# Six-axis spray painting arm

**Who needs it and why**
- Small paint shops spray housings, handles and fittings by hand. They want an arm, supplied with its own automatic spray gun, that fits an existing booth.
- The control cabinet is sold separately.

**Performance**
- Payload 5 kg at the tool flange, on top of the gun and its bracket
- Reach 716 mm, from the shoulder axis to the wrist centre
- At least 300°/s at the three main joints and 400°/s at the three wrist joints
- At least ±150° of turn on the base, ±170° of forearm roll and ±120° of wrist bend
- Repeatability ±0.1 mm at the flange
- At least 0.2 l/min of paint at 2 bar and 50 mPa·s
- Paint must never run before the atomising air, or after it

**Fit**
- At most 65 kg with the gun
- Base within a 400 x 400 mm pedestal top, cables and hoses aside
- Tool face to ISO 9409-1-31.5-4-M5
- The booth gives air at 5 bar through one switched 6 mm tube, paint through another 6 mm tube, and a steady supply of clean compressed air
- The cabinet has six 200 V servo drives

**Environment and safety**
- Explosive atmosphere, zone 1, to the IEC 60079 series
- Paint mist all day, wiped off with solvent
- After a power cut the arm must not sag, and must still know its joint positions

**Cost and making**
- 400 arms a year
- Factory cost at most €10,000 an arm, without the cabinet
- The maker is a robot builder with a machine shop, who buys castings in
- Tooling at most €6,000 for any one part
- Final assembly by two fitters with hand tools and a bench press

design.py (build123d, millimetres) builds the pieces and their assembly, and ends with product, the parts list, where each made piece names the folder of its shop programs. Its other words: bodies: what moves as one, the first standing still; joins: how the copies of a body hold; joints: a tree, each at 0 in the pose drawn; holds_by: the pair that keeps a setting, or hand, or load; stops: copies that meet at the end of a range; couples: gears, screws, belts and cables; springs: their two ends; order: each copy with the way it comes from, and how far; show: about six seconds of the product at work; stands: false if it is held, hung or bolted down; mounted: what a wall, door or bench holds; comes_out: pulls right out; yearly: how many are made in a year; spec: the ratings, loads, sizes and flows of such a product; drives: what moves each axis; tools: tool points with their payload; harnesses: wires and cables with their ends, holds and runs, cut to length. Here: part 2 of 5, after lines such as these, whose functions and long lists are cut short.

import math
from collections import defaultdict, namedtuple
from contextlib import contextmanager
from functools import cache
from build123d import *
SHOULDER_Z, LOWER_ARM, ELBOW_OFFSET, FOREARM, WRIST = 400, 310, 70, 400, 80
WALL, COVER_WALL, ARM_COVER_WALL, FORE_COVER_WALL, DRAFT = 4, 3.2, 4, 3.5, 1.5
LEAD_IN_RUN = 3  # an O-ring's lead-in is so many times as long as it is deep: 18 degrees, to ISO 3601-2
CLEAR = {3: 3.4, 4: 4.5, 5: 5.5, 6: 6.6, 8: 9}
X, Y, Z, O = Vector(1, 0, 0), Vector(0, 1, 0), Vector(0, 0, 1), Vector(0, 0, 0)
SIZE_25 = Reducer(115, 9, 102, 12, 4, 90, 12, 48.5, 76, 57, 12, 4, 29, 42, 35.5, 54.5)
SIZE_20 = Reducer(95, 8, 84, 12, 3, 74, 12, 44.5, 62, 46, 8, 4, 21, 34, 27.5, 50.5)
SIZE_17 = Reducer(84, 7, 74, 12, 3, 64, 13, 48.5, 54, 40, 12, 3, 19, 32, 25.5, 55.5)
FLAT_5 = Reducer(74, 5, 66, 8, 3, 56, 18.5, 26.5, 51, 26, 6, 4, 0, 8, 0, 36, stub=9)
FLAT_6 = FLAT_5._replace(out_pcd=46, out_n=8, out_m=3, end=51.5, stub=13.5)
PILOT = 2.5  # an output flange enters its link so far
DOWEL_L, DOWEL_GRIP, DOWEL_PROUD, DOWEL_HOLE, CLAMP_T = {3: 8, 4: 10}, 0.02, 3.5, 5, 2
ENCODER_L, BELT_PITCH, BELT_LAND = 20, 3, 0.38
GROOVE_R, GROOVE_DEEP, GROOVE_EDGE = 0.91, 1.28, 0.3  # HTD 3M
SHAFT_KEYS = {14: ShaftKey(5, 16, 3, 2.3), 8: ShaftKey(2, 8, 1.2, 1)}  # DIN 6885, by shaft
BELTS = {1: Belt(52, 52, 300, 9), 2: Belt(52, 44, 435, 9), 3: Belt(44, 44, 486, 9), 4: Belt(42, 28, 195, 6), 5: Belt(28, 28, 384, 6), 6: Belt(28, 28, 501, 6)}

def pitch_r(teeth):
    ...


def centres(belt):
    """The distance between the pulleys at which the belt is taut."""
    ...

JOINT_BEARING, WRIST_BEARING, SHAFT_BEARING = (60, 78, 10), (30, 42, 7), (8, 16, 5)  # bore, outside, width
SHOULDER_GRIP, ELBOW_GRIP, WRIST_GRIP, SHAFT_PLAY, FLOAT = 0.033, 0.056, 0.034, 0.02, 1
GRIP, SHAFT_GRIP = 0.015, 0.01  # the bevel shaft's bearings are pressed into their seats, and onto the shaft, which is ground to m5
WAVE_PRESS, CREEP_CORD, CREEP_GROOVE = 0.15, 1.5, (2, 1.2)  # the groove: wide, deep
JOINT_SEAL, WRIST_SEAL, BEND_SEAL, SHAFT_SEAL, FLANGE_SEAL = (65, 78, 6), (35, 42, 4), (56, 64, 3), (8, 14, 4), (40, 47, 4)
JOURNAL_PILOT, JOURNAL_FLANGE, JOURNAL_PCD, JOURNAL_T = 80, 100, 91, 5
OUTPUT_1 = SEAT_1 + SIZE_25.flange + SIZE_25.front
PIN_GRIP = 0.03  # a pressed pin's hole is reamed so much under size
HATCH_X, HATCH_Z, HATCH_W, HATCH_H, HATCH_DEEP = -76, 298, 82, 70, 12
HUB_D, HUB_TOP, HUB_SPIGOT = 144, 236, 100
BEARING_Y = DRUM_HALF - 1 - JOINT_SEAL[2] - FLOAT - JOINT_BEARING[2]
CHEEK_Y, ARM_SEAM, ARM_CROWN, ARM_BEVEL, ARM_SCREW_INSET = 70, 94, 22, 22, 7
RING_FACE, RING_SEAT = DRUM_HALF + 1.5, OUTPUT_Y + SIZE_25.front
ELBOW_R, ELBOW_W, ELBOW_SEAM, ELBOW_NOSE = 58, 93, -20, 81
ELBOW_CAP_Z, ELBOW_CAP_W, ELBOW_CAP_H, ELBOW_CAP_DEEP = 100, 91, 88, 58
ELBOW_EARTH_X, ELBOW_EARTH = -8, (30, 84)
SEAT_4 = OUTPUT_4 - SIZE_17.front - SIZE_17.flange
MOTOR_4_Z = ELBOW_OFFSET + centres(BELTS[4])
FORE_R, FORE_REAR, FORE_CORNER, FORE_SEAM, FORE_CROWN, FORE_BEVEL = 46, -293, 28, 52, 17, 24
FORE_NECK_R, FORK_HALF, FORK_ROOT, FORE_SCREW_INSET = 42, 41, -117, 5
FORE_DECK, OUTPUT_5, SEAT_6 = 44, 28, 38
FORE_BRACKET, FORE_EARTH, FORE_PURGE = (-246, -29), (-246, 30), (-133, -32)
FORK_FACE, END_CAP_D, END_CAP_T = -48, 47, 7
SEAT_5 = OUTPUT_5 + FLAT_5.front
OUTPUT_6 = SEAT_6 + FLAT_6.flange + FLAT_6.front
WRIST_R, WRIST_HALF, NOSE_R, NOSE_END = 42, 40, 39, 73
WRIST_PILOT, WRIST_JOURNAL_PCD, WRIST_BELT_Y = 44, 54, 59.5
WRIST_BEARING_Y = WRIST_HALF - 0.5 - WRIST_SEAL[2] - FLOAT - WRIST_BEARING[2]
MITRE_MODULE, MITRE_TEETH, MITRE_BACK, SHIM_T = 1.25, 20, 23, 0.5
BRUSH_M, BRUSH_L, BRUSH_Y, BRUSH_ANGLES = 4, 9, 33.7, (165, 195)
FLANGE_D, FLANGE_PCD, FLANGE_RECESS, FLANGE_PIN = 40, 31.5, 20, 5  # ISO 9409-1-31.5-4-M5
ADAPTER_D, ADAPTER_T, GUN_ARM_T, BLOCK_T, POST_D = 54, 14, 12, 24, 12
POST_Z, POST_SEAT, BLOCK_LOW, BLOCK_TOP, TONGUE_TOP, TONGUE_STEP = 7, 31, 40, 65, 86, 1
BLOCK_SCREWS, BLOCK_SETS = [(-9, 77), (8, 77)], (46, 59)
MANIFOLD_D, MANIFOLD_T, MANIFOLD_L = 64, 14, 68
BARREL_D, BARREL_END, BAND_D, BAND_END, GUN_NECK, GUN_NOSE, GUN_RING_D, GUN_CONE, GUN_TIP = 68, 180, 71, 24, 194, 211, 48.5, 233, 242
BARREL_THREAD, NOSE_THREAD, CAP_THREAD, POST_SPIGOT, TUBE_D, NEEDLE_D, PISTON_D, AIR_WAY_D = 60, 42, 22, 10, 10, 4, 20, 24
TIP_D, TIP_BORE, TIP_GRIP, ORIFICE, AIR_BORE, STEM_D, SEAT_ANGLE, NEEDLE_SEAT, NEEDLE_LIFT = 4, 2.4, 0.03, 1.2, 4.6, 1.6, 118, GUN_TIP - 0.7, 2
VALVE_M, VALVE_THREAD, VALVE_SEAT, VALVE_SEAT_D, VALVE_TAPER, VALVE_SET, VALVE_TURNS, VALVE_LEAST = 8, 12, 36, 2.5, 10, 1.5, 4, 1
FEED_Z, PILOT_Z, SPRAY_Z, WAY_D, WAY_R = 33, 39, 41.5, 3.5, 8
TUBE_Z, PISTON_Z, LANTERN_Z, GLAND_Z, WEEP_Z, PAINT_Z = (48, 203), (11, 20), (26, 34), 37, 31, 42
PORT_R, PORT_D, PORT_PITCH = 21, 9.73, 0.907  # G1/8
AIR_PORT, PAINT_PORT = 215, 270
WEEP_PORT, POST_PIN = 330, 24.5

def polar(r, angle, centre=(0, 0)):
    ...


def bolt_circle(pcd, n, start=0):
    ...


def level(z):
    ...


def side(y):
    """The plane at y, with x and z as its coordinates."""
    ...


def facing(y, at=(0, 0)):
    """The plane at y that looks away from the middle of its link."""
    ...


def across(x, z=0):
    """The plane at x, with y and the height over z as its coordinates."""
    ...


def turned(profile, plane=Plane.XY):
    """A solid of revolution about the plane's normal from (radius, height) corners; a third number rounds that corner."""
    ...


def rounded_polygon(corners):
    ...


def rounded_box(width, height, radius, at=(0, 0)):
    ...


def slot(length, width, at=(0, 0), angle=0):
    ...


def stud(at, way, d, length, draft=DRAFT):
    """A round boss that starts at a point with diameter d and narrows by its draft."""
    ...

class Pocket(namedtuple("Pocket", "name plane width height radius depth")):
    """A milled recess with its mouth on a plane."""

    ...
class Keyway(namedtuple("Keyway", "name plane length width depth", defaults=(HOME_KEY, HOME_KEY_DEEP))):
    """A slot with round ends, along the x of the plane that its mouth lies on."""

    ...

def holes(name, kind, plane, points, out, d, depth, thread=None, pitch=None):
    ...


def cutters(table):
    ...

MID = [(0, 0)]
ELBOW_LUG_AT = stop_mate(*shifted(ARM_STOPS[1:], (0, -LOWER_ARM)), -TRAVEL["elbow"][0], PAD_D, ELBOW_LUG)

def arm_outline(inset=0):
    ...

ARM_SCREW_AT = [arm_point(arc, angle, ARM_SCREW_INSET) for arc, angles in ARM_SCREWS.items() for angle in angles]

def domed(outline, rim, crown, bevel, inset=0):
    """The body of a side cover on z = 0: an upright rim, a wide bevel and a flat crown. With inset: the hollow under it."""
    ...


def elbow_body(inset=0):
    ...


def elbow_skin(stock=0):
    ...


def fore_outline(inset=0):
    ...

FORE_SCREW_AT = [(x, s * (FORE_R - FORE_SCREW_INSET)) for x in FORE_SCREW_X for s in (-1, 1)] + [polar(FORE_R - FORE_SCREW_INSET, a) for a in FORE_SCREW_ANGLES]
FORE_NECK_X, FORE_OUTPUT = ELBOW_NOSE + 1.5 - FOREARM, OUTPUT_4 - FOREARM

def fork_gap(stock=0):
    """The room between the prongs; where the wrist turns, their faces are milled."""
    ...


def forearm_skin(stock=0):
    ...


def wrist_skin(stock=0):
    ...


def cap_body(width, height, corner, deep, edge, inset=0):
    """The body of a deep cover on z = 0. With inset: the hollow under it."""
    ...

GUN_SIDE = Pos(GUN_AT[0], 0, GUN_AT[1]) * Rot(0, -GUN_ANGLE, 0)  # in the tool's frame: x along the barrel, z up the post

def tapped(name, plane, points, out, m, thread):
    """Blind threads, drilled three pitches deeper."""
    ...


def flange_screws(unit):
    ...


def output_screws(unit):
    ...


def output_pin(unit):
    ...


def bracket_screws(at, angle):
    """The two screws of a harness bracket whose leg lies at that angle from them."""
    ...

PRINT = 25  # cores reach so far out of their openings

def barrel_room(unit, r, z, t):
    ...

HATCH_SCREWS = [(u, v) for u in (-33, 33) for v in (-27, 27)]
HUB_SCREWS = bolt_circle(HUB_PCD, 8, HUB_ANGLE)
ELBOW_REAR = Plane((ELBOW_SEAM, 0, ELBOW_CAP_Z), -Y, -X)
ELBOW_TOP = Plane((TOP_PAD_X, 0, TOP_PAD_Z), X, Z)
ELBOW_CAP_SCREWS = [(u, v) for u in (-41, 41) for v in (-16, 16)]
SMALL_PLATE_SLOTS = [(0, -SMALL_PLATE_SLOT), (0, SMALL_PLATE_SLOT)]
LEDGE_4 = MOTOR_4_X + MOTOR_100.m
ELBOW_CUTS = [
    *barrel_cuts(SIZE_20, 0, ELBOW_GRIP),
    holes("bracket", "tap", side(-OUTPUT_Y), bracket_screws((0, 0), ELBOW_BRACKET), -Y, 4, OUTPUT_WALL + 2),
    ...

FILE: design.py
@cache
def elbow_room():
    with BuildPart() as room:
        add(elbow_body(WALL))
        split(bisect_by=across(ELBOW_SEAM + 7))
        split(bisect_by=across(SEAT_4 - 10), keep=Keep.BOTTOM)
        add([stud((0, s * 50, 0), -Y * s, 96, 54 - BEARING_Y if s > 0 else 14, 0) for s in (-1, 1)], mode=Mode.SUBTRACT)
        x, z = ELBOW_LUG_AT  # the wall is doubled behind the lug
        add(stud((x, ELBOW_W / 2, z), -Y, 60, 2 * WALL, 45), mode=Mode.SUBTRACT)
        add(barrel_room(SIZE_20, ELBOW_R, 0, WALL))
        add(turned([(0, -14), (30, -14), (30, 2), (40, 2), (40, 11 + PRINT), (0, 13 + PRINT)], across(SEAT_4, ELBOW_OFFSET)))
        extrude(ELBOW_REAR.offset(-9) * rounded_box(74, 74, 14, (0, 1)), amount=9 + PRINT)
        extrude(ELBOW_TOP.offset(-9) * rounded_box(28, 22, 6), amount=9 + 12)
        for s in (-1, 1):  # ledges of the motor plate
            extrude(across(LEDGE_4 - 2, MOTOR_4_Z) * rounded_box(24, 14, 5, (s * 36, 0)), amount=10, mode=Mode.SUBTRACT)
        extrude(across(ELBOW_EARTH_X - 2) * slot(30, 10, polar(10, 0, ELBOW_EARTH)), amount=9, mode=Mode.SUBTRACT)  # lug of the earth screw
        add([stud(ELBOW_REAR.from_local_coords(p), X, 7.5, 13, 0) for p in ELBOW_CAP_SCREWS], mode=Mode.SUBTRACT)
    return room.part


def make_elbow_housing():
    with BuildPart() as elbow:
        add(elbow_skin())
        add(elbow_room(), mode=Mode.SUBTRACT)
        add(cutters(ELBOW_CUTS), mode=Mode.SUBTRACT)
    return elbow.part


# ---------------------------------------------------------------- forearm
WRIST_MOTORS = ((5, 1), (6, -1))  # axis, and the side of its belt
FORE_WALL, SLEEVE_4_HEAD, SLEEVE_1_HEAD, SLEEVE_RIM = 7, 30, 32, 2
FORE_CUTS = [
    holes("reducer room", "mill", across(FORE_NECK_X), MID, -X, SIZE_17.body + 2, FORE_OUTPUT - PILOT - FORE_NECK_X),
    holes("output pilot", "bore", across(FORE_OUTPUT - PILOT), MID, -X, SIZE_17.out_d, PILOT),
    holes("origin seat", "mill", side(-FORE_NECK_R), [(FORE_NECK_X + 8, 0)], -Y, 11, 0.8),
    tapped("origin plug", side(0.8 - FORE_NECK_R), [(FORE_NECK_X + 8, 0)], -Y, 5, 7.5),
    holes("sleeve rim", "mill", across(FORE_OUTPUT), MID, -X, SLEEVE_4_HEAD + 2 * SLEEVE_RIM, SLEEVE_RIM),
    holes("sleeve seat", "bore", across(FORE_OUTPUT + SLEEVE_RIM), MID, -X, SLEEVE_4_HEAD, FORE_WALL),
    holes("screw face", "back", across(FORE_OUTPUT + FORE_WALL + 3), MID, X, 49, 3),
    holes("output screws", "drill", across(FORE_OUTPUT), output_screws(SIZE_17), -X, CLEAR[3], FORE_WALL + 2),
    holes("output pin", "ream", across(FORE_OUTPUT), output_pin(SIZE_17), -X, SIZE_17.out_m - DOWEL_GRIP, DOWEL_L[SIZE_17.out_m] - DOWEL_PROUD + 0.3),
    holes("driver's way", "seat", across(FORK_ROOT), MID, X, END_CAP_D, END_CAP_T + 0.5),
    Keyway("home keyway of the roll", facing(FORE_NECK_R, (FORE_NECK_X, 0)), 16),
    Keyway("home keyway of the bend", Plane((FORE_R + 0.3, SEAT_5, 0), Y, X), 21),
    *[holes("cheek face", "mill", side(s * FORE_SEAM), MID, Y * s, FLAT_5.od + 1, FORE_SEAM - SEAT_5) for s in (-1, 1)],
    holes("reducer seat", "bore", side(SEAT_5), MID, Y, FLAT_5.body, SEAT_5 - FORK_HALF),
    holes("reducer screws", "tap", side(SEAT_5), flange_screws(FLAT_5), Y, 3, SEAT_5 - FORK_HALF),
    holes("journal seat", "bore", side(-SEAT_5), MID, -Y, WRIST_PILOT, SEAT_5 - FORK_HALF),
    holes("journal screws", "tap", side(-SEAT_5), bolt_circle(WRIST_JOURNAL_PCD, 4, 45), -Y, 3, SEAT_5 - FORK_HALF),
    *[tapped(f"cover {name}", side(s * FORE_SEAM), FORE_SCREW_AT, Y * s, 4, 7.2) for name, s in (("near", -1), ("far", 1))],
    *[Pocket("motor pad", facing(s * (FORE_DECK + 2), (-centres(BELTS[n]), 0)), 50, 73, 5.5, 2) for n, s in WRIST_MOTORS],
    *[holes(f"motor plate {n}", "tap", side(s * FORE_DECK), [(u - centres(BELTS[n]), v) for u, v in SMALL_PLATE_SLOTS], Y * s, 5, 9) for n, s in WRIST_MOTORS],
    Pocket("bracket pad", facing(FORE_DECK + 2, (FORE_BRACKET[0], FORE_BRACKET[1] + 5)), 30, 22, 5.5, 2),
    holes("bracket", "tap", side(FORE_DECK), bracket_screws(FORE_BRACKET, 90), Y, 4, 9),
    Pocket("earth pad", facing(FORE_DECK + 2, (FORE_EARTH[0], FORE_EARTH[1] - 5)), 14, 24, 5.5, 2),
    holes("earth screw", "tap", side(FORE_DECK), [FORE_EARTH], Y, 4, 9),
    holes("purge outlet", "tap", side(-FORK_HALF - WALL), [FORE_PURGE], -Y, 5, WALL),
]


@cache
def forearm_sides(stock=0):
    """The forearm with a shallow tray under each cover."""
    floor = FORK_HALF + WALL
    with BuildPart() as tray:
        extrude(side(-floor) * fore_outline(WALL + 0.5), amount=12, dir=-Y, taper=-3)
        add([stud((x, 1 - floor, z), -Y, 9, 14, 2) for x, z in FORE_SCREW_AT], mode=Mode.SUBTRACT)
        add(stud((0, 1 - floor, 0), -Y, 88, SEAT_5 + 3 - floor, 10), mode=Mode.SUBTRACT)
    with BuildPart() as arm:
        add(forearm_skin(stock))
        add([tray.part, tray.part.mirror(Plane.XZ)], mode=Mode.SUBTRACT)
    return arm.part


@cache
def forearm_room():
    with BuildPart() as room:
        extrude(side(0) * fore_outline(WALL - 0.2), amount=FORK_HALF, both=True)
        split(bisect_by=across(FORK_ROOT - WALL), keep=Keep.BOTTOM)
        fillet(room.edges().filter_by(Axis.Y, reverse=True) + room.edges().filter_by(Axis.Y).group_by(Axis.X)[-1], 3)
        add(turned([(0, -PRINT - 9), (30, -PRINT - 7), (30, -PILOT - 2), (13, -PILOT - 2), (13, FORE_WALL + 2), (23, FORE_WALL + 2), (25, FORE_WALL - 1), (FORE_NECK_R - WALL, FORE_WALL - 1, 3), (FORE_NECK_R - WALL, 50), (0, 50)], across(FORE_OUTPUT)))
        bosses = [(p, -row.out) for row in FORE_CUTS if row.name.startswith(("motor plate", "bracket", "earth")) and row.kind == "tap" for p in row.at]
        add([stud(p, way, 12, 9) for p, way in bosses] + [stud((FORK_ROOT, 0, 0), -X, END_CAP_D + 22, END_CAP_T, 45)], mode=Mode.SUBTRACT)
        for s in (-1, 1):  # windows
            extrude(facing(s * (FORK_HALF - 1), (-203, 0)) * rounded_box(154, 46, 5), amount=14, taper=2)
    return room.part


def make_forearm():
    with BuildPart() as arm:
        add(forearm_sides())
        add([forearm_room(), fork_gap()], mode=Mode.SUBTRACT)
        add(cutters(FORE_CUTS), mode=Mode.SUBTRACT)
    return arm.part


# ---------------------------------------------------------------- wrist body
WRIST_WALL = 6
WRIST_BRUSHES = [side(0).from_local_coords(polar(1, angle)) for angle in BRUSH_ANGLES]
WRIST_CUTS = [
    holes("reducer room", "mill", side(WRIST_HALF), MID, Y, FLAT_5.body + 2, WRIST_HALF - OUTPUT_5 - PILOT),
    holes("seal seat", "bore", side(WRIST_HALF), MID, Y, BEND_SEAL[1], BEND_SEAL[2]),
    holes("output pilot", "bore", side(OUTPUT_5 + PILOT), MID, Y, FLAT_5.out_d, PILOT),
    holes("output screws", "drill", side(OUTPUT_5), output_screws(FLAT_5), Y, CLEAR[4], WRIST_WALL + 2),
    holes("output pin", "ream", side(OUTPUT_5), output_pin(FLAT_5), Y, FLAT_5.out_m - DOWEL_GRIP, WRIST_WALL + 2),
    holes("bearing shoulder", "mill", side(-WRIST_HALF), MID, -Y, WRIST_BEARING[1] - 3, WRIST_HALF - WRIST_BEARING_Y + 3),
    holes("bearing seat", "bore", side(-WRIST_HALF), MID, -Y, WRIST_BEARING[1] - WRIST_GRIP, WRIST_HALF - WRIST_BEARING_Y),
    holes("screw face", "mill", side(OUTPUT_5 - WRIST_WALL - 2), MID, -Y, 36, 2),
    holes("reducer seat", "bore", across(SEAT_6), MID, X, FLAT_6.body, 4),
    tapped("reducer screws", across(SEAT_6), flange_screws(FLAT_6), X, 3, 7.5),
    holes("grease inlet", "tap", level(WRIST_R), MID, Z, 5, 7),
    holes("grease outlet", "tap", level(-WRIST_R), MID, -Z, 5, 7),
    *[holes("earthing brush", "tap", Plane(way * WRIST_R + Y * BRUSH_Y), MID, way, BRUSH_M, 14) for way in WRIST_BRUSHES],
]


@cache
def wrist_room():
    floor, boss = OUTPUT_5 - WRIST_WALL - 2, 3 - WRIST_BEARING_Y
    with BuildPart() as room:
        add(turned([(0, -WRIST_HALF - PRINT), (16.5, -WRIST_HALF - PRINT), (17.5, boss), (25, boss), (27, 6 - WRIST_HALF), (35, 6 - WRIST_HALF, 3), (36, 0), (35, floor + 4, 3), (20, floor + 4), (17, floor), (0, floor)], Plane(O, -X, Y)))
        split(bisect_by=across(SEAT_6 - 12), keep=Keep.BOTTOM)
        add(turned([(0, -20), (18, -20), (18, PRINT), (0, PRINT + 1)], across(SEAT_6)))
    return room.part


def make_wrist_body():
    with BuildPart() as wrist:
        add(wrist_skin())
        add(wrist_room(), mode=Mode.SUBTRACT)
        add(cutters(WRIST_CUTS), mode=Mode.SUBTRACT)
    return wrist.part


# ---------------------------------------------------------------- covers
ARM_COVER_SEAT, FORE_COVER_SEAT, CAP_SEAT = 7, 4, 5


def cover_cuts(screws, seat, top, d):
    return [holes("counterbores", "mill", level(top), screws, Z, d, top - seat), holes("screw holes", "drill", level(0), screws, -Z, CLEAR[4], seat)]


def cover_shell(outside, hollow, screws, boss, stock):
    """A cover as cast, with a boss inside for each screw."""
    with BuildPart() as room:
        add(hollow)
        add([stud((u, v, -1), Z, boss, 70, -2) for u, v in screws], mode=Mode.SUBTRACT)
    with BuildPart() as cover:
        add(outside)
        add(room.part, mode=Mode.SUBTRACT)
        if stock:
            extrude(cover.faces().sort_by(Axis.Z)[0], amount=stock)
    return cover.part


ARM_COVER_CUTS = cover_cuts(ARM_SCREW_AT, ARM_COVER_SEAT, 17, 10)
FORE_COVER_CUTS = cover_cuts(FORE_SCREW_AT, FORE_COVER_SEAT, 12, 11)
TURRET_COVER_CUTS = cover_cuts(HATCH_SCREWS, CAP_SEAT, HATCH_DEEP, 9)
ELBOW_COVER_CUTS = cover_cuts(ELBOW_CAP_SCREWS, CAP_SEAT, CAP_SEAT + 2, 10)


@cache
def arm_cover_shell(stock=0):
    return cover_shell(*[domed(arm_outline, 9, ARM_CROWN, ARM_BEVEL, inset) for inset in (0, ARM_COVER_WALL)], ARM_SCREW_AT, 15, stock)


def forearm_cover_shell(stock=0):
    return cover_shell(*[domed(fore_outline, 5, FORE_CROWN, FORE_BEVEL, inset) for inset in (0, FORE_COVER_WALL)], FORE_SCREW_AT, 16, stock)


def turret_cover_shell(stock=0):
    return cover_shell(*[cap_body(HATCH_W, HATCH_H, 8, HATCH_DEEP, 5, inset) for inset in (0, COVER_WALL)], HATCH_SCREWS, 15, stock)


def elbow_cover_shell(stock=0):
    with BuildPart() as cover:
        add(cover_shell(*[cap_body(ELBOW_CAP_W, ELBOW_CAP_H, 26, ELBOW_CAP_DEEP, 23, inset) for inset in (0, COVER_WALL)], ELBOW_CAP_SCREWS, 17.5, stock))
        add([stud((u, v, CAP_SEAT + 2), Z, 11, ELBOW_CAP_DEEP, -2) for u, v in ELBOW_CAP_SCREWS], mode=Mode.SUBTRACT)  # flutes for the driver
    return cover.part


@cache
def make_near_arm_cover():
    with BuildPart() as cover:
        add(arm_cover_shell())
        add(cutters(ARM_COVER_CUTS), mode=Mode.SUBTRACT)
    return cover.part


def make_far_arm_cover():
    with BuildPart() as cover:
        add(make_near_arm_cover())
        mirror(about=Plane.XZ, mode=Mode.REPLACE)
    return cover.part


def make_forearm_cover():
    with BuildPart() as cover:
        add(forearm_cover_shell())
        add(cutters(FORE_COVER_CUTS), mode=Mode.SUBTRACT)
    return cover.part


def make_turret_cover():
    with BuildPart() as cover:
        add(turret_cover_shell())
        add(cutters(TURRET_COVER_CUTS), mode=Mode.SUBTRACT)
    return cover.part


def make_elbow_cover():
    with BuildPart() as cover:
        add(elbow_cover_shell())
        add(cutters(ELBOW_COVER_CUTS), mode=Mode.SUBTRACT)
    return cover.part


# ================================================================ turned pieces
# A profile lists (radius, height) corners; a groove is (radius of its floor, radius of its mouth, from, to).
SLIP = 0.02  # a pilot's radius is this much under its seat's


def broken(profile, corners, size=0.5):
    """The profile with a chamfer at each of the corners, given by their places in the list."""
    out = []
    for k, corner in enumerate(profile):
        if k not in corners:
            out.append(corner)
            continue
        for other in (profile[k - 1], profile[(k + 1) % len(profile)]):
            share = size / math.dist(corner[:2], other[:2])
            out.append((corner[0] + (other[0] - corner[0]) * share, corner[1] + (other[1] - corner[1]) * share))
    return out


def annulus(r0, r1, z0, z1, plane=Plane.XY):
    return turned([(r0, z0), (r1, z0), (r1, z1), (r0, z1)], plane)


def lathe_piece(profile, cuts=(), grooves=()):
    with BuildPart() as piece:
        add(turned(profile))
        for groove in grooves:
            add(annulus(*groove), mode=Mode.SUBTRACT)
        if cuts:
            add(cutters(cuts), mode=Mode.SUBTRACT)
    return piece.part


# Turret hub, on the output of reducer 1 at z = 0
HUB_FACE, HUB_T, HUB_BRACKET = HUB_TOP - OUTPUT_1, 10, (-41, 0)
HUB = broken([(SLEEVE_1_HEAD / 2 + 2 * SLEEVE_RIM, 0), (SIZE_25.out_d / 2 + SLIP, 0), (SIZE_25.out_d / 2 + SLIP, -PILOT), (43, -PILOT), (46, 0), (HUB_D / 2, 0), (HUB_D / 2, HUB_FACE), (HUB_SPIGOT / 2 - SLIP, HUB_FACE), (HUB_SPIGOT / 2 - SLIP, HUB_T),
              (SLEEVE_1_HEAD / 2, HUB_T), (SLEEVE_1_HEAD / 2, SLEEVE_RIM), (SLEEVE_1_HEAD / 2 + 2 * SLEEVE_RIM, SLEEVE_RIM)], (2, 5, 6, 8, 9, 10))
HUB_CUTS = [
    holes("counterbores", "mill", level(HUB_T), output_screws(SIZE_25), Z, 8, 4.4),
    holes("output screws", "drill", level(HUB_T - 4.4), output_screws(SIZE_25), Z, CLEAR[4], HUB_T - 4.4),
    holes("output pin", "ream", level(HUB_T), output_pin(SIZE_25), Z, SIZE_25.out_m - DOWEL_GRIP, HUB_T + 0.5),
    holes("turret screws", "drill", level(HUB_FACE), HUB_SCREWS, Z, CLEAR[5], HUB_FACE),
    holes("bracket", "tap", level(HUB_T), bracket_screws(HUB_BRACKET, 0), Z, 4, 8, 6),
]


def make_turret_hub():
    return lathe_piece(HUB, HUB_CUTS)


def sleeve_profile(unit, head, head_l, rim, bore):
    """A liner that keeps the harness off the spinning bore; its rim is caught between the reducer's output and the link"""
    r, end, pilot = unit.bore / 2 - 1, -unit.end - 16, head / 2 - 0.05
    return broken([(bore / 2, end), (r, end), (r, 0), (pilot + rim - 0.1, 0), (pilot + rim - 0.1, SLEEVE_RIM), (pilot, SLEEVE_RIM), (pilot, head_l), (bore / 2 + 2, head_l), (bore / 2, head_l - 3)], (0, 1, 6))


SLEEVE_1 = sleeve_profile(SIZE_25, SLEEVE_1_HEAD, HUB_T, 2 * SLEEVE_RIM, 23)
SLEEVE_4 = sleeve_profile(SIZE_17, SLEEVE_4_HEAD, FORE_WALL, SLEEVE_RIM, 14)


def make_turret_sleeve():
    return lathe_piece(SLEEVE_1)


def make_forearm_sleeve():
    return lathe_piece(SLEEVE_4)


# HTD 3M pulleys from toothed bar, centred on a reducer's input end at z = 0
PULLEY_WEB, PULLEY_LIP = 5.5, 4.5
BELT_PLANE = (PULLEY_LIP - PULLEY_WEB) / 2


def tip_r(teeth):
    return pitch_r(teeth) - BELT_LAND


@cache
def toothed(teeth):
    """The section of an HTD 3M pulley."""
    with BuildSketch() as section:
        Circle(tip_r(teeth))
        with PolarLocations(tip_r(teeth) - GROOVE_DEEP + GROOVE_R, teeth):
            Circle(GROOVE_R, mode=Mode.SUBTRACT)
        fillet(section.vertices(), GROOVE_EDGE)
    return section.sketch


def pulley_profile(unit, teeth):
    r = pitch_r(teeth)
    return broken([(unit.bore / 2, -PULLEY_WEB), (r, -PULLEY_WEB), (r, PULLEY_LIP), (unit.in_d / 2, PULLEY_LIP), (unit.in_d / 2, 0), (unit.bore / 2, 0)], (0, 3), 0.3)


def pulley_cuts(unit):
    return [holes("screws", "drill", level(-PULLEY_WEB), bolt_circle(unit.in_pcd, 6), -Z, CLEAR[3], PULLEY_WEB)]


def reducer_pulley(unit, teeth):
    with BuildPart() as pulley:
        extrude(toothed(teeth), amount=PULLEY_WEB + 1, both=True)
        add(turned(pulley_profile(unit, teeth)), mode=Mode.INTERSECT)
        add(cutters(pulley_cuts(unit)), mode=Mode.SUBTRACT)
    return pulley.part


def make_pulley_52():
    return reducer_pulley(SIZE_25, BELTS[1].driven)


def make_pulley_44():
    return reducer_pulley(SIZE_20, BELTS[3].driven)


def make_pulley_42():
    return reducer_pulley(SIZE_17, BELTS[4].driven)


def creep_groove(r, z):
    width, deep = CREEP_GROOVE
    return r - deep, r, z - width / 2, z + width / 2


# Hollow journal of shoulder and elbow; its flange seats on z = 0
JOURNAL_END, JOURNAL_R = BEARING_Y - RING_SEAT, (JOINT_BEARING[0] - SHAFT_PLAY) / 2
JOURNAL_SHOULDER = JOURNAL_END + JOINT_BEARING[2] + FLOAT
JOURNAL = broken([(26, JOURNAL_END), (JOURNAL_R, JOURNAL_END), (JOURNAL_R, JOURNAL_SHOULDER), (JOINT_SEAL[0] / 2, JOURNAL_SHOULDER), (JOINT_SEAL[0] / 2, -7),
                  (JOURNAL_PILOT / 2 - SLIP, -7), (JOURNAL_PILOT / 2 - SLIP, 0), (JOURNAL_FLANGE / 2, 0), (JOURNAL_FLANGE / 2, JOURNAL_T), (39, JOURNAL_T), (26, -8)], (0, 1, 3, 5, 8))
JOURNAL_GROOVE = creep_groove(JOURNAL_R, JOURNAL_END + JOINT_BEARING[2] / 2)
JOURNAL_CUTS = [holes("screws", "drill", level(JOURNAL_T), bolt_circle(JOURNAL_PCD, 4), Z, CLEAR[4], JOURNAL_T)]


def make_journal():
    return lathe_piece(JOURNAL, JOURNAL_CUTS, [JOURNAL_GROOVE])


# Wrist journal: carries the wrist's support bearing outside, and the bevel shaft and its seal inside
SHAFT_BEARINGS_Y = (MITRE_BACK + 2, 48.5)
WJ_IN, WJ_OUT, WJ_SHOULDER = SHAFT_BEARINGS_Y[0] - SEAT_5, SHAFT_BEARINGS_Y[1] + SHAFT_BEARING[2] - SEAT_5, WRIST_BEARING_Y + WRIST_BEARING[2] + FLOAT - SEAT_5
WJ_SEAT, WJ_R, WJ_SEAL = (SHAFT_BEARING[1] - GRIP) / 2, (WRIST_BEARING[0] - SHAFT_PLAY) / 2, WJ_IN + SHAFT_BEARING[2] + 0.5 + SHAFT_SEAL[2]
WRIST_JOURNAL = broken([(WJ_SEAT, WJ_IN), (WJ_R, WJ_IN), (WJ_R, WJ_SHOULDER), (WRIST_SEAL[0] / 2, WJ_SHOULDER), (WRIST_SEAL[0] / 2, -5), (WRIST_PILOT / 2 - SLIP, -5), (WRIST_PILOT / 2 - SLIP, 0), (31, 0), (31, 4), (12, 4),
                        (12, WJ_OUT), (WJ_SEAT, WJ_OUT), (WJ_SEAT, WJ_OUT - SHAFT_BEARING[2]), (6.5, WJ_OUT - SHAFT_BEARING[2]), (6.5, WJ_SEAL), (SHAFT_SEAL[1] / 2, WJ_SEAL),
                        (SHAFT_SEAL[1] / 2, WJ_IN + SHAFT_BEARING[2]), (WJ_SEAT, WJ_IN + SHAFT_BEARING[2])], (0, 1, 3, 5, 8, 10, 11), 0.4)
WRIST_JOURNAL_GROOVE = creep_groove(WJ_R, WJ_SHOULDER - FLOAT - WRIST_BEARING[2] / 2)
WRIST_JOURNAL_CUTS = [holes("screws", "drill", level(4), bolt_circle(WRIST_JOURNAL_PCD, 4, 45), Z, CLEAR[3], 4)]


def make_wrist_journal():
    return lathe_piece(WRIST_JOURNAL, WRIST_JOURNAL_CUTS, [WRIST_JOURNAL_GROOVE])


# Bevel shaft, from the wrist centre outward, with a flat for the gear and a keyway for the pulley
SHAFT_FLAT, SHAFT_END, SHAFT_R, SHAFT_COLLAR = 0.5, WRIST_BELT_Y + 4.5, (SHAFT_BEARING[0] - SHAFT_PLAY / 2) / 2, MITRE_BACK + SHIM_T
SHAFT_SEATS = [((SHAFT_BEARING[0] + SHAFT_GRIP) / 2, y) for y in (SHAFT_BEARINGS_Y[0], SEAT_5 + WJ_OUT)]
BEVEL_SHAFT = broken([(0, 11), (4, 11), (4, SHAFT_COLLAR), (5.2, SHAFT_COLLAR), (5.2, SHAFT_BEARINGS_Y[0]), *SHAFT_SEATS, (SHAFT_R, SHAFT_SEATS[1][1] + 1), (SHAFT_R, SHAFT_END), (0, SHAFT_END)], (1, 8))


def end_keyway(shaft, end, length):
    """A keyway on the +x side of a shaft, which runs out at its end."""
    return Keyway("keyway", Plane((shaft / 2, 0, end - math.copysign(length / 2 - 2, end)), Z, X), length + 4, SHAFT_KEYS[shaft].width, SHAFT_KEYS[shaft].in_shaft)


BEVEL_SHAFT_CUTS = [Pocket("flat", Plane((4, 0, MITRE_BACK - 4), Z, X), 6, 14, 2.5, SHAFT_FLAT), end_keyway(SHAFT_BEARING[0], SHAFT_END, 8.5)]


def make_bevel_shaft():
    return lathe_piece(BEVEL_SHAFT, BEVEL_SHAFT_CUTS)


# Nose cap over reducer 6, from the wrist body's face
NOSE_L, NOSE_SCREW, NOSE_BRUSH, NOSE_BRUSHES = NOSE_END - SEAT_6, 18.5, OUTPUT_6 - SEAT_6 + 0.5, (X, -Y)
NOSE_WAIST = (NOSE_R - 1.5, NOSE_R, 7, 21)
NOSE_CAP = broken([(FLAT_6.od / 2 + 0.05, 0.2), (NOSE_R, 0.2), (NOSE_R, NOSE_L - 2), (NOSE_R - 2, NOSE_L), (FLANGE_SEAL[1] / 2, NOSE_L), (FLANGE_SEAL[1] / 2, NOSE_L - 4.5), (28.5, NOSE_L - 4.5), (28.5, FLAT_6.flange), (FLAT_6.od / 2 + 0.05, FLAT_6.flange)], (0, 4, 7), 0.4)

NOSE_CAP_CUTS = [
    holes("counterbores", "mill", level(NOSE_L), flange_screws(FLAT_6), Z, 6, NOSE_L - NOSE_SCREW),
    holes("screws", "drill", level(NOSE_SCREW), flange_screws(FLAT_6), Z, CLEAR[3], NOSE_SCREW - FLAT_6.flange),
    *[holes("earthing brush", "tap", Plane(way * NOSE_R + Z * NOSE_BRUSH), MID, way, BRUSH_M, 11) for way in NOSE_BRUSHES],
    *[Keyway(f"home keyway of the {joint}", Plane((r, 0, z), Z, X), 10) for joint, r, z in (("bend", NOSE_WAIST[0], 14), ("flange", NOSE_R, NOSE_L - 2))],
]


def make_nose_cap():
    return lathe_piece(NOSE_CAP, NOSE_CAP_CUTS, [NOSE_WAIST])


# Tool flange to ISO 9409-1-31.5-4-M5, on the output of reducer 6
FLANGE_L, FLANGE_RIM, FLANGE_SCREWS, FLANGE_PIN_AT = WRIST - OUTPUT_6, 55, bolt_circle(FLANGE_PCD, 4, 45), [(0, -FLANGE_PCD / 2)]
TOOL_FLANGE = broken([(0, 0), (FLAT_6.out_d / 2, 0), (FLAT_6.out_d / 2, -2), (FLANGE_RIM / 2, -2), (FLANGE_RIM / 2, 3), (FLANGE_D / 2, 3), (FLANGE_D / 2, FLANGE_L), (FLANGE_RECESS / 2, FLANGE_L), (FLANGE_RECESS / 2, FLANGE_L - 6), (0, FLANGE_L - 6)], (2, 4, 6, 7), 0.4)
TOOL_FLANGE_CUTS = [
    holes("screws", "drill", level(3), output_screws(FLAT_6), Z, CLEAR[3], 3),
    tapped("tool screws", level(FLANGE_L), FLANGE_SCREWS, Z, 5, 8),
    holes("pin", "ream", level(FLANGE_L), FLANGE_PIN_AT, Z, FLANGE_PIN, 7),
    holes("output pin", "ream", level(3), output_pin(FLAT_6), Z, FLAT_6.out_m - DOWEL_GRIP, 3.5),
    Keyway("home keyway", Plane((FLANGE_D / 2, 0, FLANGE_L), Z, X), 12),
]


def make_tool_flange():
    return lathe_piece(TOOL_FLANGE, TOOL_FLANGE_CUTS)


# ================================================================ gun bracket
GUN_ARM_SCREWS = [(0, 0), (0, 19)]
ADAPTER = broken([(0, -4), (FLANGE_RECESS / 2 - SLIP, -4), (FLANGE_RECESS / 2 - SLIP, 0), (ADAPTER_D / 2, 0), (ADAPTER_D / 2, ADAPTER_T), (0, ADAPTER_T)], (1, 3, 4))
ADAPTER_CUTS = [
    holes("counterbores", "mill", level(ADAPTER_T), FLANGE_SCREWS, Z, 9.5, 5),
    holes("flange screws", "drill", level(ADAPTER_T - 5), FLANGE_SCREWS, Z, CLEAR[5], ADAPTER_T - 5),
    holes("rear counterbores", "mill", level(-4), GUN_ARM_SCREWS, -Z, 9.5, 10),
    holes("arm screws", "drill", level(6), GUN_ARM_SCREWS, -Z, CLEAR[5], ADAPTER_T - 6),
    holes("pin", "ream", level(0), FLANGE_PIN_AT, -Z, FLANGE_PIN, 6),
]


def make_gun_adapter():
    return lathe_piece(ADAPTER, ADAPTER_CUTS)


def by_gun(u, v):
    """A point along the barrel and up the post, as x and z of the tool's frame."""
    p = (GUN_SIDE * Pos(u, 0, v)).position
    return p.X, p.Z


GUN_ARM = [(ADAPTER_T, -8), (*by_gun(-19, BLOCK_TOP + 2), 3), (*by_gun(21, BLOCK_TOP + 2), 3), (ADAPTER_T + 9, 26, 6), (ADAPTER_T + 9, 42, 2), (ADAPTER_T, 42, 2)]
GUN_ARM_CUTS = [
    tapped("adapter screws", across(ADAPTER_T), GUN_ARM_SCREWS, -X, 5, 9),
    holes("hose tie", "drill", across(ADAPTER_T), [(0, 32)], -X, CLEAR[5], 12),
    holes("block screws", "tap", side(-GUN_ARM_T / 2), [by_gun(*p) for p in BLOCK_SCREWS], -Y, 5, GUN_ARM_T),
    holes("spare holes for hose ties", "drill", side(-GUN_ARM_T / 2), [(40, 24), (50, 24)], -Y, 4, GUN_ARM_T),
]


def make_gun_arm():
    with BuildPart() as arm:
        extrude(side(0) * rounded_polygon(GUN_ARM), amount=GUN_ARM_T / 2, both=True)
        add(cutters(GUN_ARM_CUTS), mode=Mode.SUBTRACT)
    return arm.part


BLOCK = [(-26, BLOCK_LOW, 1), (27, BLOCK_LOW, 1), (27, BLOCK_TOP, 1), (17, BLOCK_TOP, 5.5), (17, TONGUE_TOP, 3), (-26, TONGUE_TOP, 6)]
BLOCK_CUTS = [
    Pocket("step for the arm", facing(BLOCK_T / 2, (0, BLOCK_TOP + 15)), 76, 30, 6.5, (BLOCK_T + GUN_ARM_T) / 2),
    Pocket("step of the tongue", facing(-BLOCK_T / 2, (0, BLOCK_TOP + 15)), 76, 30, 6.5, TONGUE_STEP),
    holes("arm screws", "drill", side(TONGUE_STEP - BLOCK_T / 2), BLOCK_SCREWS, -Y, CLEAR[5], (BLOCK_T - GUN_ARM_T) / 2 - TONGUE_STEP),
    holes("set screws", "tap", side(-BLOCK_T / 2), [(POST_Z, v) for v in BLOCK_SETS], -Y, 5, 10, 8.5),
    holes("post", "ream", level(BLOCK_LOW), [(POST_Z, 0)], -Z, POST_D, BLOCK_TOP - BLOCK_LOW + 1),
]


def make_gun_block():
    with BuildPart() as block:
        extrude(side(0) * rounded_polygon(BLOCK), amount=BLOCK_T / 2, both=True)
        add(cutters(BLOCK_CUTS), mode=Mode.SUBTRACT)
    return block.part


# The post is pressed into the manifold and pinned. Its collar sets the gun's height, and the flat under the set screws its aim; the flat's end keeps it from dropping out.
POST_FOOT, POST_COLLAR, POST_FLAT, POST_GRIP = POST_SEAT - 12, 13, 1, 0.03
POST = broken([(0, POST_FOOT), ((POST_SPIGOT + POST_GRIP) / 2, POST_FOOT), ((POST_SPIGOT + POST_GRIP) / 2, POST_SEAT), (POST_COLLAR / 2, POST_SEAT), (POST_COLLAR / 2, BLOCK_LOW), (POST_D / 2 - SLIP, BLOCK_LOW),
               (POST_D / 2 - SLIP, BLOCK_TOP), (0, BLOCK_TOP)], (1, 6), 0.7)
POST_CUTS = [Pocket("flat", facing(-POST_D / 2, (0, sum(BLOCK_SETS) / 2)), 16, 19, 3.5, POST_FLAT), holes("cross pin", "ream", across(POST_D / 2, POST_PIN), MID, X, 4, POST_D)]


def make_gun_post():
    return lathe_piece(POST, POST_CUTS)


# ================================================================ spray gun
# The booth's valve switches 5 bar onto the hose. The piston is fed straight from the inlet, which keeps 4.5 bar or more: 136 N against 69 to 84 N of spring.
# The atomising air goes on through a needle valve in the rear face, which sets 0.7 to 3.6 bar at the air cap: 0.7 bar at one turn open, 2 bar at two, and
# 1.5 bar and 95 l/min as drawn. It stops at one turn, so that paint never runs without air.
# Gun and hose hold 60 cm3 and vent in about 0.03 s. At 2 bar, paint of 50 mPa s flows at up to 0.27 l/min; the screw in the spring cap sets less.
# Paint is held by a sprung PTFE packing and air by an O-ring; the lantern between them drains to a weep hole in the rear face.
# The nozzle seats on a PTFE washer. The threads of the tube's rear end, piston, fittings and plugs are tight by anaerobic sealant, which is no piece
PISTON_MOUTH, MANIFOLD_STEP, PLENUM_Z, AIR_CAP_R, PACKING_D, AIR_RING_D, AIR_RING_Z = 10, 46, 57, 19.5, 8, 6.4, LANTERN_Z[0] - 2
AIR_WAY_R, LEAD_IN, DRILL_POINT = AIR_WAY_D / 2, (0.6, 0.6 * LEAD_IN_RUN), math.tan(math.radians(31))  # an O-ring's lead-in, across and along; the cone of a 118 degree drill
PISTON_LEAD_IN = [(PISTON_D / 2 + 0.4, PISTON_MOUTH), (PISTON_D / 2, PISTON_MOUTH + 0.4 * LEAD_IN_RUN)]
MANIFOLD = broken([(CAP_THREAD / 2, 0), (MANIFOLD_D / 2, 0), (MANIFOLD_D / 2, MANIFOLD_T), (BARREL_THREAD / 2, MANIFOLD_T), (BARREL_THREAD / 2, 28), (27, 28), (27, MANIFOLD_STEP), (16.5, MANIFOLD_STEP), (16.5, MANIFOLD_L),
                   (AIR_WAY_R + LEAD_IN[0], MANIFOLD_L), (AIR_WAY_R, MANIFOLD_L - LEAD_IN[1]), (AIR_WAY_R, PLENUM_Z), (TUBE_D / 2, PLENUM_Z), (TUBE_D / 2, TUBE_Z[0] - 1), (4.5, TUBE_Z[0] - 1), (4.5, GLAND_Z),
                   (PACKING_D / 2, GLAND_Z), (PACKING_D / 2, LANTERN_Z[0]), (AIR_RING_D / 2, LANTERN_Z[0]), (AIR_RING_D / 2, AIR_RING_Z), (2.1, AIR_RING_Z), (2.1, 22),
                   (PISTON_D / 2, 22), *PISTON_LEAD_IN[::-1], (CAP_THREAD / 2, PISTON_MOUTH)], (1, 4, 6, 8), 1)
MANIFOLD_GROOVES = [(28.7, BARREL_THREAD / 2, MANIFOLD_T, MANIFOLD_T + 2.6), (CAP_THREAD / 2 + 0.2, CAP_THREAD / 2, 7, PISTON_MOUTH)]
AIR_AT, VALVE_AT = polar(PORT_R, AIR_PORT), polar(PORT_R, -AIR_PORT)


def cross_hole(name, angle, z, to):
    """A radial passage in to that radius, tapped for its plug."""
    way = Vector(*polar(1, angle))
    return holes(name, "tap", Plane(way * 27 + Z * z), MID, way, 4, 27 - to, 5)


MANIFOLD_CUTS = [
    holes("ports", "tap", level(0), [AIR_AT, polar(PORT_R, PAINT_PORT)], -Z, PORT_D, 10, 7.5, PORT_PITCH),
    holes("paint passage", "mill", level(0), [polar(PORT_R, PAINT_PORT)], -Z, 4, PAINT_Z + 1),
    holes("weep hole", "mill", level(0), [polar(PORT_R - 1, WEEP_PORT)], -Z, 3, WEEP_Z + 1),
    holes("air passage", "mill", level(0), [AIR_AT], -Z, 4, PILOT_Z + 1),
    holes("piston passage", "mill", level(PISTON_Z[1] + 2), [polar(WAY_R, AIR_PORT)], -Z, WAY_D, PILOT_Z - PISTON_Z[1] - 1),
    holes("valve thread", "tap", level(0), [VALVE_AT], -Z, VALVE_M, VALVE_THREAD + 2, VALVE_THREAD, 1),
    holes("valve bore", "mill", level(0), [VALVE_AT], -Z, AIR_RING_D, VALVE_SEAT),
    holes("valve lead-in", "cone", level(VALVE_THREAD + 2), [VALVE_AT], -Z, AIR_RING_D, (VALVE_M - 1 - AIR_RING_D) / 2 * LEAD_IN_RUN),
    holes("plenum passage", "mill", level(PLENUM_Z), [polar(WAY_R, -AIR_PORT)], Z, WAY_D, PLENUM_Z - SPRAY_Z + 1),
    holes("feed plug's seat", "mill", side(-24), [(AIR_AT[0], FEED_Z)], -Y, 5, 5.5),
    holes("feed passage", "tap", side(-18.5), [(AIR_AT[0], FEED_Z)], -Y, 4, 18.5 + VALVE_AT[1], 4.3),
    cross_hole("cross passage", PAINT_PORT, PAINT_Z, 3),
    Pocket("post seat", facing(MANIFOLD_D / 2, (0, POST_Z)), 28, 24, 5.5, MANIFOLD_D / 2 - POST_SEAT),
    holes("post", "ream", side(POST_SEAT), [(0, POST_Z)], Y, POST_SPIGOT, POST_SEAT - POST_FOOT + 0.5),
    holes("cross pin", "ream", level(0), [(0, POST_PIN)], -Z, 4 - PIN_GRIP, 16),
    cross_hole("weep passage", WEEP_PORT, WEEP_Z, 3),
    cross_hole("pilot passage", AIR_PORT, PILOT_Z, WAY_R),
    cross_hole("spray passage", -AIR_PORT, SPRAY_Z, WAY_R),
    holes("valve seat", "drill", level(VALVE_SEAT), [VALVE_AT], -Z, VALVE_SEAT_D, SPRAY_Z - VALVE_SEAT),
]
BARREL_LEAD_IN = [(AIR_WAY_R, BARREL_END + LEAD_IN[1]), (AIR_WAY_R + LEAD_IN[0], BARREL_END)]
BARREL = broken([(30.7, MANIFOLD_T), (BAND_D / 2, MANIFOLD_T), (BAND_D / 2, BAND_END), (BARREL_D / 2, BAND_END), (BARREL_D / 2, BARREL_END), (24, GUN_NECK), (22, GUN_NECK), (22, 200), (NOSE_THREAD / 2, 200), (NOSE_THREAD / 2, GUN_NOSE),
                 (AIR_WAY_R, GUN_NOSE), *BARREL_LEAD_IN, (29, BARREL_END), (29, 32), (BARREL_THREAD / 2, 32), (BARREL_THREAD / 2, MANIFOLD_T + 3), (30.3, MANIFOLD_T + 3),
                 (30.3, MANIFOLD_T + 0.7)], (1, 2, 9), 1)
BARREL_GROOVES = [(19.9, NOSE_THREAD / 2, 200, 203), (BARREL_THREAD / 2 + 0.2, BARREL_THREAD / 2, 29, 32), (32, 29, 36, BARREL_END)]
# The air tube plugs into manifold and barrel, and keeps the air out of the barrel's hollow.
AIR_TUBE_D, AIR_TUBE_BORE, AIR_TUBE_Z, AIR_TUBE_PLUG = 26, 18, (MANIFOLD_L + 0.3, BARREL_END - 0.3), 8
AIR_TUBE_ENDS = (AIR_TUBE_Z[0] - AIR_TUBE_PLUG, AIR_TUBE_Z[1] + AIR_TUBE_PLUG)
AIR_TUBE = broken([(AIR_TUBE_BORE / 2, AIR_TUBE_ENDS[0]), (AIR_WAY_R - 0.04, AIR_TUBE_ENDS[0]), (AIR_WAY_R - 0.04, AIR_TUBE_Z[0]), (AIR_TUBE_D / 2, AIR_TUBE_Z[0]), (AIR_TUBE_D / 2, AIR_TUBE_Z[1]), (AIR_WAY_R - 0.04, AIR_TUBE_Z[1]),
                   (AIR_WAY_R - 0.04, AIR_TUBE_ENDS[1]), (AIR_TUBE_BORE / 2, AIR_TUBE_ENDS[1])], (1, 6))
AIR_TUBE_RINGS = (AIR_TUBE_ENDS[0] + 3.3, AIR_TUBE_ENDS[1] - 3.3)
AIR_TUBE_GROOVES = [(10.35, AIR_WAY_R, z - 1.3, z + 1.3) for z in AIR_TUBE_RINGS]
AIR_CAP = broken([(10, GUN_NOSE - 3), (AIR_WAY_R - SLIP, GUN_NOSE - 3), (AIR_WAY_R - SLIP, GUN_NOSE), (AIR_CAP_R, GUN_NOSE), (AIR_CAP_R, GUN_NOSE + 4), (18, GUN_NOSE + 4), (18, 218), (13, 226), (5, GUN_CONE), (3.3, GUN_CONE),
                  (2.9, GUN_TIP - 1), (AIR_BORE / 2, GUN_TIP - 1), (AIR_BORE / 2, GUN_CONE - 2), (4, GUN_CONE - 2), (10, 217)], (1,), 0.4)
CAP_RING = broken([(NOSE_THREAD / 2, 203), (GUN_RING_D / 2, 203), (GUN_RING_D / 2, 217), (18.2, 217), (18.2, GUN_NOSE + 4), (NOSE_THREAD / 2, GUN_NOSE + 4)], (1, 2), 1)
CAP_RING_GROOVES = [(NOSE_THREAD / 2 + 0.1, NOSE_THREAD / 2, GUN_NOSE, GUN_NOSE + 4)]
CAP_RING_CUTS = [holes("lock screw", "tap", side(GUN_RING_D / 2), [(0, GUN_NOSE + 2)], Y, 3, 4.5)]
NOZZLE_COLLAR = (TUBE_Z[1] - 10, 207)  # slides in the barrel, and so centres the tip in the air cap
NOZZLE_FLATS, NOZZLE_HEXAGON, NOZZLE_FLOOR, NOZZLE_BORE, TIP_SHOULDER, NOZZLE_END = 12, (GUN_NOSE, 217), TUBE_Z[1] + 1, 5.2, 223, 229
NOZZLE = broken([(TUBE_D / 2, NOZZLE_COLLAR[0]), (11.93, NOZZLE_COLLAR[0]), (11.93, NOZZLE_COLLAR[1]), (7, NOZZLE_COLLAR[1]), (7, NOZZLE_HEXAGON[1]), (5.8, NOZZLE_HEXAGON[1]), (3, NOZZLE_END), (TIP_D / 2, NOZZLE_END),
                 (TIP_D / 2, TIP_SHOULDER), (NOZZLE_BORE / 2, TIP_SHOULDER), (NOZZLE_BORE / 2, NOZZLE_FLOOR), (4.5, NOZZLE_FLOOR), (4.5, NOZZLE_FLOOR - 2), (TUBE_D / 2, NOZZLE_FLOOR - 2)], (1, 2, 3), 0.7)


def on_seat(d):
    """The corner at which the cone of the paint valve has that diameter."""
    return d / 2, NEEDLE_SEAT - (d - ORIFICE) / 2 / math.tan(math.radians(SEAT_ANGLE / 2))


# The hardened tip is pressed in from behind, so that paint and needle hold it on its head. Its seat is lapped with the needle's hardened point;
# the cones bear 80 MPa, are too steep to lock, and leave 0.4 mm3 of paint outside.
TIP_SHANK = [((TIP_D + TIP_GRIP) / 2, TIP_SHOULDER), ((TIP_D + TIP_GRIP) / 2, NOZZLE_END), (TIP_D / 2 - SLIP, NOZZLE_END + 1), (TIP_D / 2 - SLIP, GUN_TIP)]
NOZZLE_TIP = [(TIP_BORE / 2, TIP_SHOULDER - 2), (2.5, TIP_SHOULDER - 2), (2.5, TIP_SHOULDER), *TIP_SHANK, (ORIFICE / 2, GUN_TIP), on_seat(ORIFICE), on_seat(TIP_BORE)]
# The air valve is set with a screwdriver, is kept there by the grip of its O-ring, and screws right out for cleaning.
# Its flange lands on the manifold's rear face while the cone is still VALVE_LEAST turns open; the thread ends in a relief under it.
VALVE_STOP_D, VALVE_RELIEF, VALVE_STOP = 12, 3.3, (VALVE_LEAST - VALVE_SET - 2.5, VALVE_LEAST - VALVE_SET)
VALVE_HEAD, VALVE_RING_Z, VALVE_STEM = (1, 9), 24, AIR_RING_D / 2 - 0.05
VALVE_CONE = [(r, VALVE_SEAT - VALVE_SET + (VALVE_SEAT_D / 2 - r) / math.tan(math.radians(VALVE_TAPER))) for r in (1.75, 0.75)]
AIR_VALVE = broken([(0, VALVE_STOP[0]), *[(VALVE_STOP_D / 2, z) for z in VALVE_STOP], (VALVE_RELIEF, VALVE_STOP[1]), (VALVE_RELIEF, VALVE_HEAD[0]), *[(VALVE_M / 2, z) for z in VALVE_HEAD],
                    (VALVE_STEM, VALVE_HEAD[1]), (VALVE_STEM, FEED_Z - 4), *VALVE_CONE, (0, VALVE_CONE[1][1])], (1, 5, 6), 0.6)
AIR_VALVE_GROOVE = (2, VALVE_STEM, VALVE_RING_Z - 1, VALVE_RING_Z + 1)
AIR_VALVE_CUTS = [Keyway("driver's slot", Plane((0, 0, VALVE_STOP[0]), X, -Z), 5.8, 1, 1.5)]
NOZZLE_CUTS = [holes("air holes", "drill", level(NOZZLE_COLLAR[0]), bolt_circle(19, 6), -Z, 3, NOZZLE_COLLAR[1] - NOZZLE_COLLAR[0])]
# The paint tube seats on the gland, which shuts packing, lantern and O-ring in; paint enters it from the side.
LANTERN = broken([(2.05, LANTERN_Z[0]), (PACKING_D / 2 - 0.03, LANTERN_Z[0]), (PACKING_D / 2 - 0.03, LANTERN_Z[1]), (2.05, LANTERN_Z[1])], (1, 2), 0.2)
LANTERN_GROOVES = [(3, PACKING_D / 2, WEEP_Z - 1.8, WEEP_Z + 1.8)]
LANTERN_CUTS = [holes("drain holes", "drill", side(-3), [(0, WEEP_Z)], -Y, 2, 6)]
GLAND_HEAD = GLAND_Z + 2.5
GLAND = broken([(2.1, GLAND_Z), (4.45, GLAND_Z), (4.45, GLAND_HEAD), (3.75, GLAND_HEAD), (3.75, TUBE_Z[0]), (2.75, TUBE_Z[0]), (2.75, GLAND_HEAD), (2.1, GLAND_HEAD)], (1,), 0.2)
GLAND_CUTS = [holes("paint holes", "drill", side(-3.75), [(0, PAINT_Z)], -Y, 3, 7.5)]
TUBE_NOSE = TUBE_Z[1] - 2.5
PAINT_TUBE = broken([(3, TUBE_Z[0]), (TUBE_D / 2, TUBE_Z[0]), (TUBE_D / 2, TUBE_NOSE - 0.7), (4.3, TUBE_NOSE), (4.3, TUBE_Z[1]), (3, TUBE_Z[1])], (1,), 0.6)


def spanner_flats(d, flats, z):
    return [Pocket("spanner flat", Plane((s * d / 2, 0, z), Z, X * s), 10, 18, 3.5, (d - flats) / 2) for s in (1, -1)]


PAINT_TUBE_CUTS = spanner_flats(TUBE_D, 9, MANIFOLD_L + 10)
# Shut, the needle's pintle, which leads it onto the seat, is flush with the tip. Needle and piston are drawn out by the groove in the piston's tail.
NEEDLE_M, NEEDLE_END, NEEDLE_NOSE, TAIL_D, TAIL_END = 3, PISTON_Z[1] - 7, 218, 6, -9
NEEDLE_LEAD_IN = 0.5  # the rod's nose is a cone that opens the O-ring and the packing
NEEDLE_CONE = 60  # its other end is screwed into a countersink, which centres the piston
CONE_RUN = 1 / math.tan(math.radians(NEEDLE_CONE / 2))
POINT_D, POINT_GRIP, POINT_FOOT = 2, 0.02, NEEDLE_NOSE - 6  # the hardened point is pressed into the rod, down to the floor of its hole
NEEDLE_POINT = [(0, POINT_FOOT), *[((POINT_D + POINT_GRIP) / 2, z) for z in (POINT_FOOT, NEEDLE_NOSE)], (STEM_D / 2, NEEDLE_NOSE + 2), on_seat(STEM_D), on_seat(ORIFICE - 0.1), (0.35, GUN_TIP), (0, GUN_TIP)]
NEEDLE = broken([(0, NEEDLE_END), (NEEDLE_M / 2, NEEDLE_END), (NEEDLE_M / 2, PISTON_Z[1] - (NEEDLE_D - NEEDLE_M) / 2 * CONE_RUN), (NEEDLE_D / 2, PISTON_Z[1]),
                 (NEEDLE_D / 2, NEEDLE_NOSE - NEEDLE_LEAD_IN * LEAD_IN_RUN), (NEEDLE_D / 2 - NEEDLE_LEAD_IN, NEEDLE_NOSE),
                 (POINT_D / 2, NEEDLE_NOSE), (POINT_D / 2, POINT_FOOT), (0.9, POINT_FOOT), (0.9, POINT_FOOT - 1), (0, POINT_FOOT - 1 - 0.9 * DRILL_POINT)], (1,), 0.3)
PISTON = broken([(0, TAIL_END), (TAIL_D / 2, TAIL_END), (TAIL_D / 2, PISTON_Z[0]), (PISTON_D / 2 - 0.04, PISTON_Z[0]), (PISTON_D / 2 - 0.04, PISTON_Z[1]),
                 (NEEDLE_D / 2, PISTON_Z[1]), (1.6, PISTON_Z[1] - (NEEDLE_D / 2 - 1.6) * CONE_RUN), (1.6, PISTON_Z[1] - 1.5), (NEEDLE_M / 2, PISTON_Z[1] - 1.5),
                 (NEEDLE_M / 2, NEEDLE_END - 1), (1.25, NEEDLE_END - 1), (1.25, NEEDLE_END - 2.5), (0, NEEDLE_END - 2.5 - 1.25 * DRILL_POINT)], (1, 3, 4))
PISTON_RING_Z = 16
PISTON_GROOVES = [(8.3, PISTON_D / 2, PISTON_RING_Z - 1.3, PISTON_RING_Z + 1.3), (2.2, TAIL_D / 2, TAIL_END + 2, TAIL_END + 5)]
SPRING_SEAT, SPRING_D, SPRING_WIRE, SPRING_CAP_Z, STROKE_M = -15, 11, 1.6, (-21, 8), 6
SPRING_CAP = broken([(STROKE_M / 2, SPRING_CAP_Z[0]), (9, SPRING_CAP_Z[0]), (9, -3), (12.5, -3), (12.5, 0), (CAP_THREAD / 2, 0), (CAP_THREAD / 2, SPRING_CAP_Z[1]), (6, SPRING_CAP_Z[1]), (6, SPRING_SEAT), (STROKE_M / 2, SPRING_SEAT)], (1, 3, 6), 1)
SPRING_CAP_GROOVES = [(9.9, CAP_THREAD / 2, 0, 2.5)]
SPRING_CAP_CUTS = [*spanner_flats(18, 16, -13), holes("vent", "drill", across(8, -11), MID, X, 2, 3)]


def make_gun_manifold():
    return lathe_piece(MANIFOLD, MANIFOLD_CUTS, MANIFOLD_GROOVES)


def make_gun_barrel():
    return lathe_piece(BARREL, grooves=BARREL_GROOVES)


def make_air_cap():
    return lathe_piece(AIR_CAP)


def make_cap_ring():
    return lathe_piece(CAP_RING, CAP_RING_CUTS, CAP_RING_GROOVES)


def make_nozzle():
    low, high = NOZZLE_HEXAGON
    with BuildPart() as nozzle:
        add(lathe_piece(NOZZLE, NOZZLE_CUTS))
        with BuildSketch(level(low)):
            Circle(NOZZLE_FLATS)
            RegularPolygon(NOZZLE_FLATS / 2, 6, major_radius=False, mode=Mode.SUBTRACT)
        extrude(amount=high - low, mode=Mode.SUBTRACT)
    return nozzle.part


def make_nozzle_tip():
    return lathe_piece(NOZZLE_TIP)


def make_air_valve():
    return lathe_piece(AIR_VALVE, AIR_VALVE_CUTS, [AIR_VALVE_GROOVE])


def make_air_tube():
    return lathe_piece(AIR_TUBE, grooves=AIR_TUBE_GROOVES)


def make_lantern():
    return lathe_piece(LANTERN, LANTERN_CUTS, LANTERN_GROOVES)


def make_needle_gland():
    return lathe_piece(GLAND, GLAND_CUTS)


def make_paint_tube():
    return lathe_piece(PAINT_TUBE, PAINT_TUBE_CUTS)


def make_needle():
    return lathe_piece(NEEDLE)


def make_needle_point():
    return lathe_piece(NEEDLE_POINT)


def make_piston():
    return lathe_piece(PISTON, grooves=PISTON_GROOVES)


def make_spring_cap():
    return lathe_piece(SPRING_CAP, SPRING_CAP_CUTS, SPRING_CAP_GROOVES)


def make_needle_spring():
    return annulus(SPRING_D / 2 - SPRING_WIRE, SPRING_D / 2, 0, PISTON_Z[0] - SPRING_SEAT)


# ================================================================ sheet pieces
# rounds: (diameter, places); windows: (width, height, radius, places); taps: (thread, places)
Sheet = namedtuple("Sheet", "t outline rounds windows taps", defaults=((), ()))


def box_corners(width, height, radius):
    return [(u * width / 2, v * height / 2, radius) for u, v in ((-1, -1), (1, -1), (1, 1), (-1, 1))]


def flat(sheet):
    """The outline and openings that the laser cuts."""
    with BuildSketch() as blank:
        if isinstance(sheet.outline, list):
            add(rounded_polygon(sheet.outline))
        else:
            Circle(sheet.outline / 2)
        for d, places in sheet.rounds:
            with Locations(places):
                Circle(d / 2, mode=Mode.SUBTRACT)
        for width, height, radius, places in sheet.windows:
            with Locations(places):
                RectangleRounded(width, height, radius, mode=Mode.SUBTRACT)
    return blank.sketch


def sheet_piece(sheet):
    with BuildPart() as piece:
        extrude(flat(sheet), amount=sheet.t, dir=Z)
        for m, places in sheet.taps:
            with Locations(places):
                Hole(m / 2)
    return piece.part


# The rear panel
PANEL_T, BOARD_AT, BATTERY_AT, EARTH_AT = 2, (32, 13), (-10, 13), (-7, -42)
Gland = namedtuple("Gland", "at thread flats height cable grams")
GLANDS = {"Motor gland": Gland((-43, -5), 25, 29, 27, 15, 65), "Encoder gland": Gland((-43, 32), 16, 20, 22, 5.4, 25)}
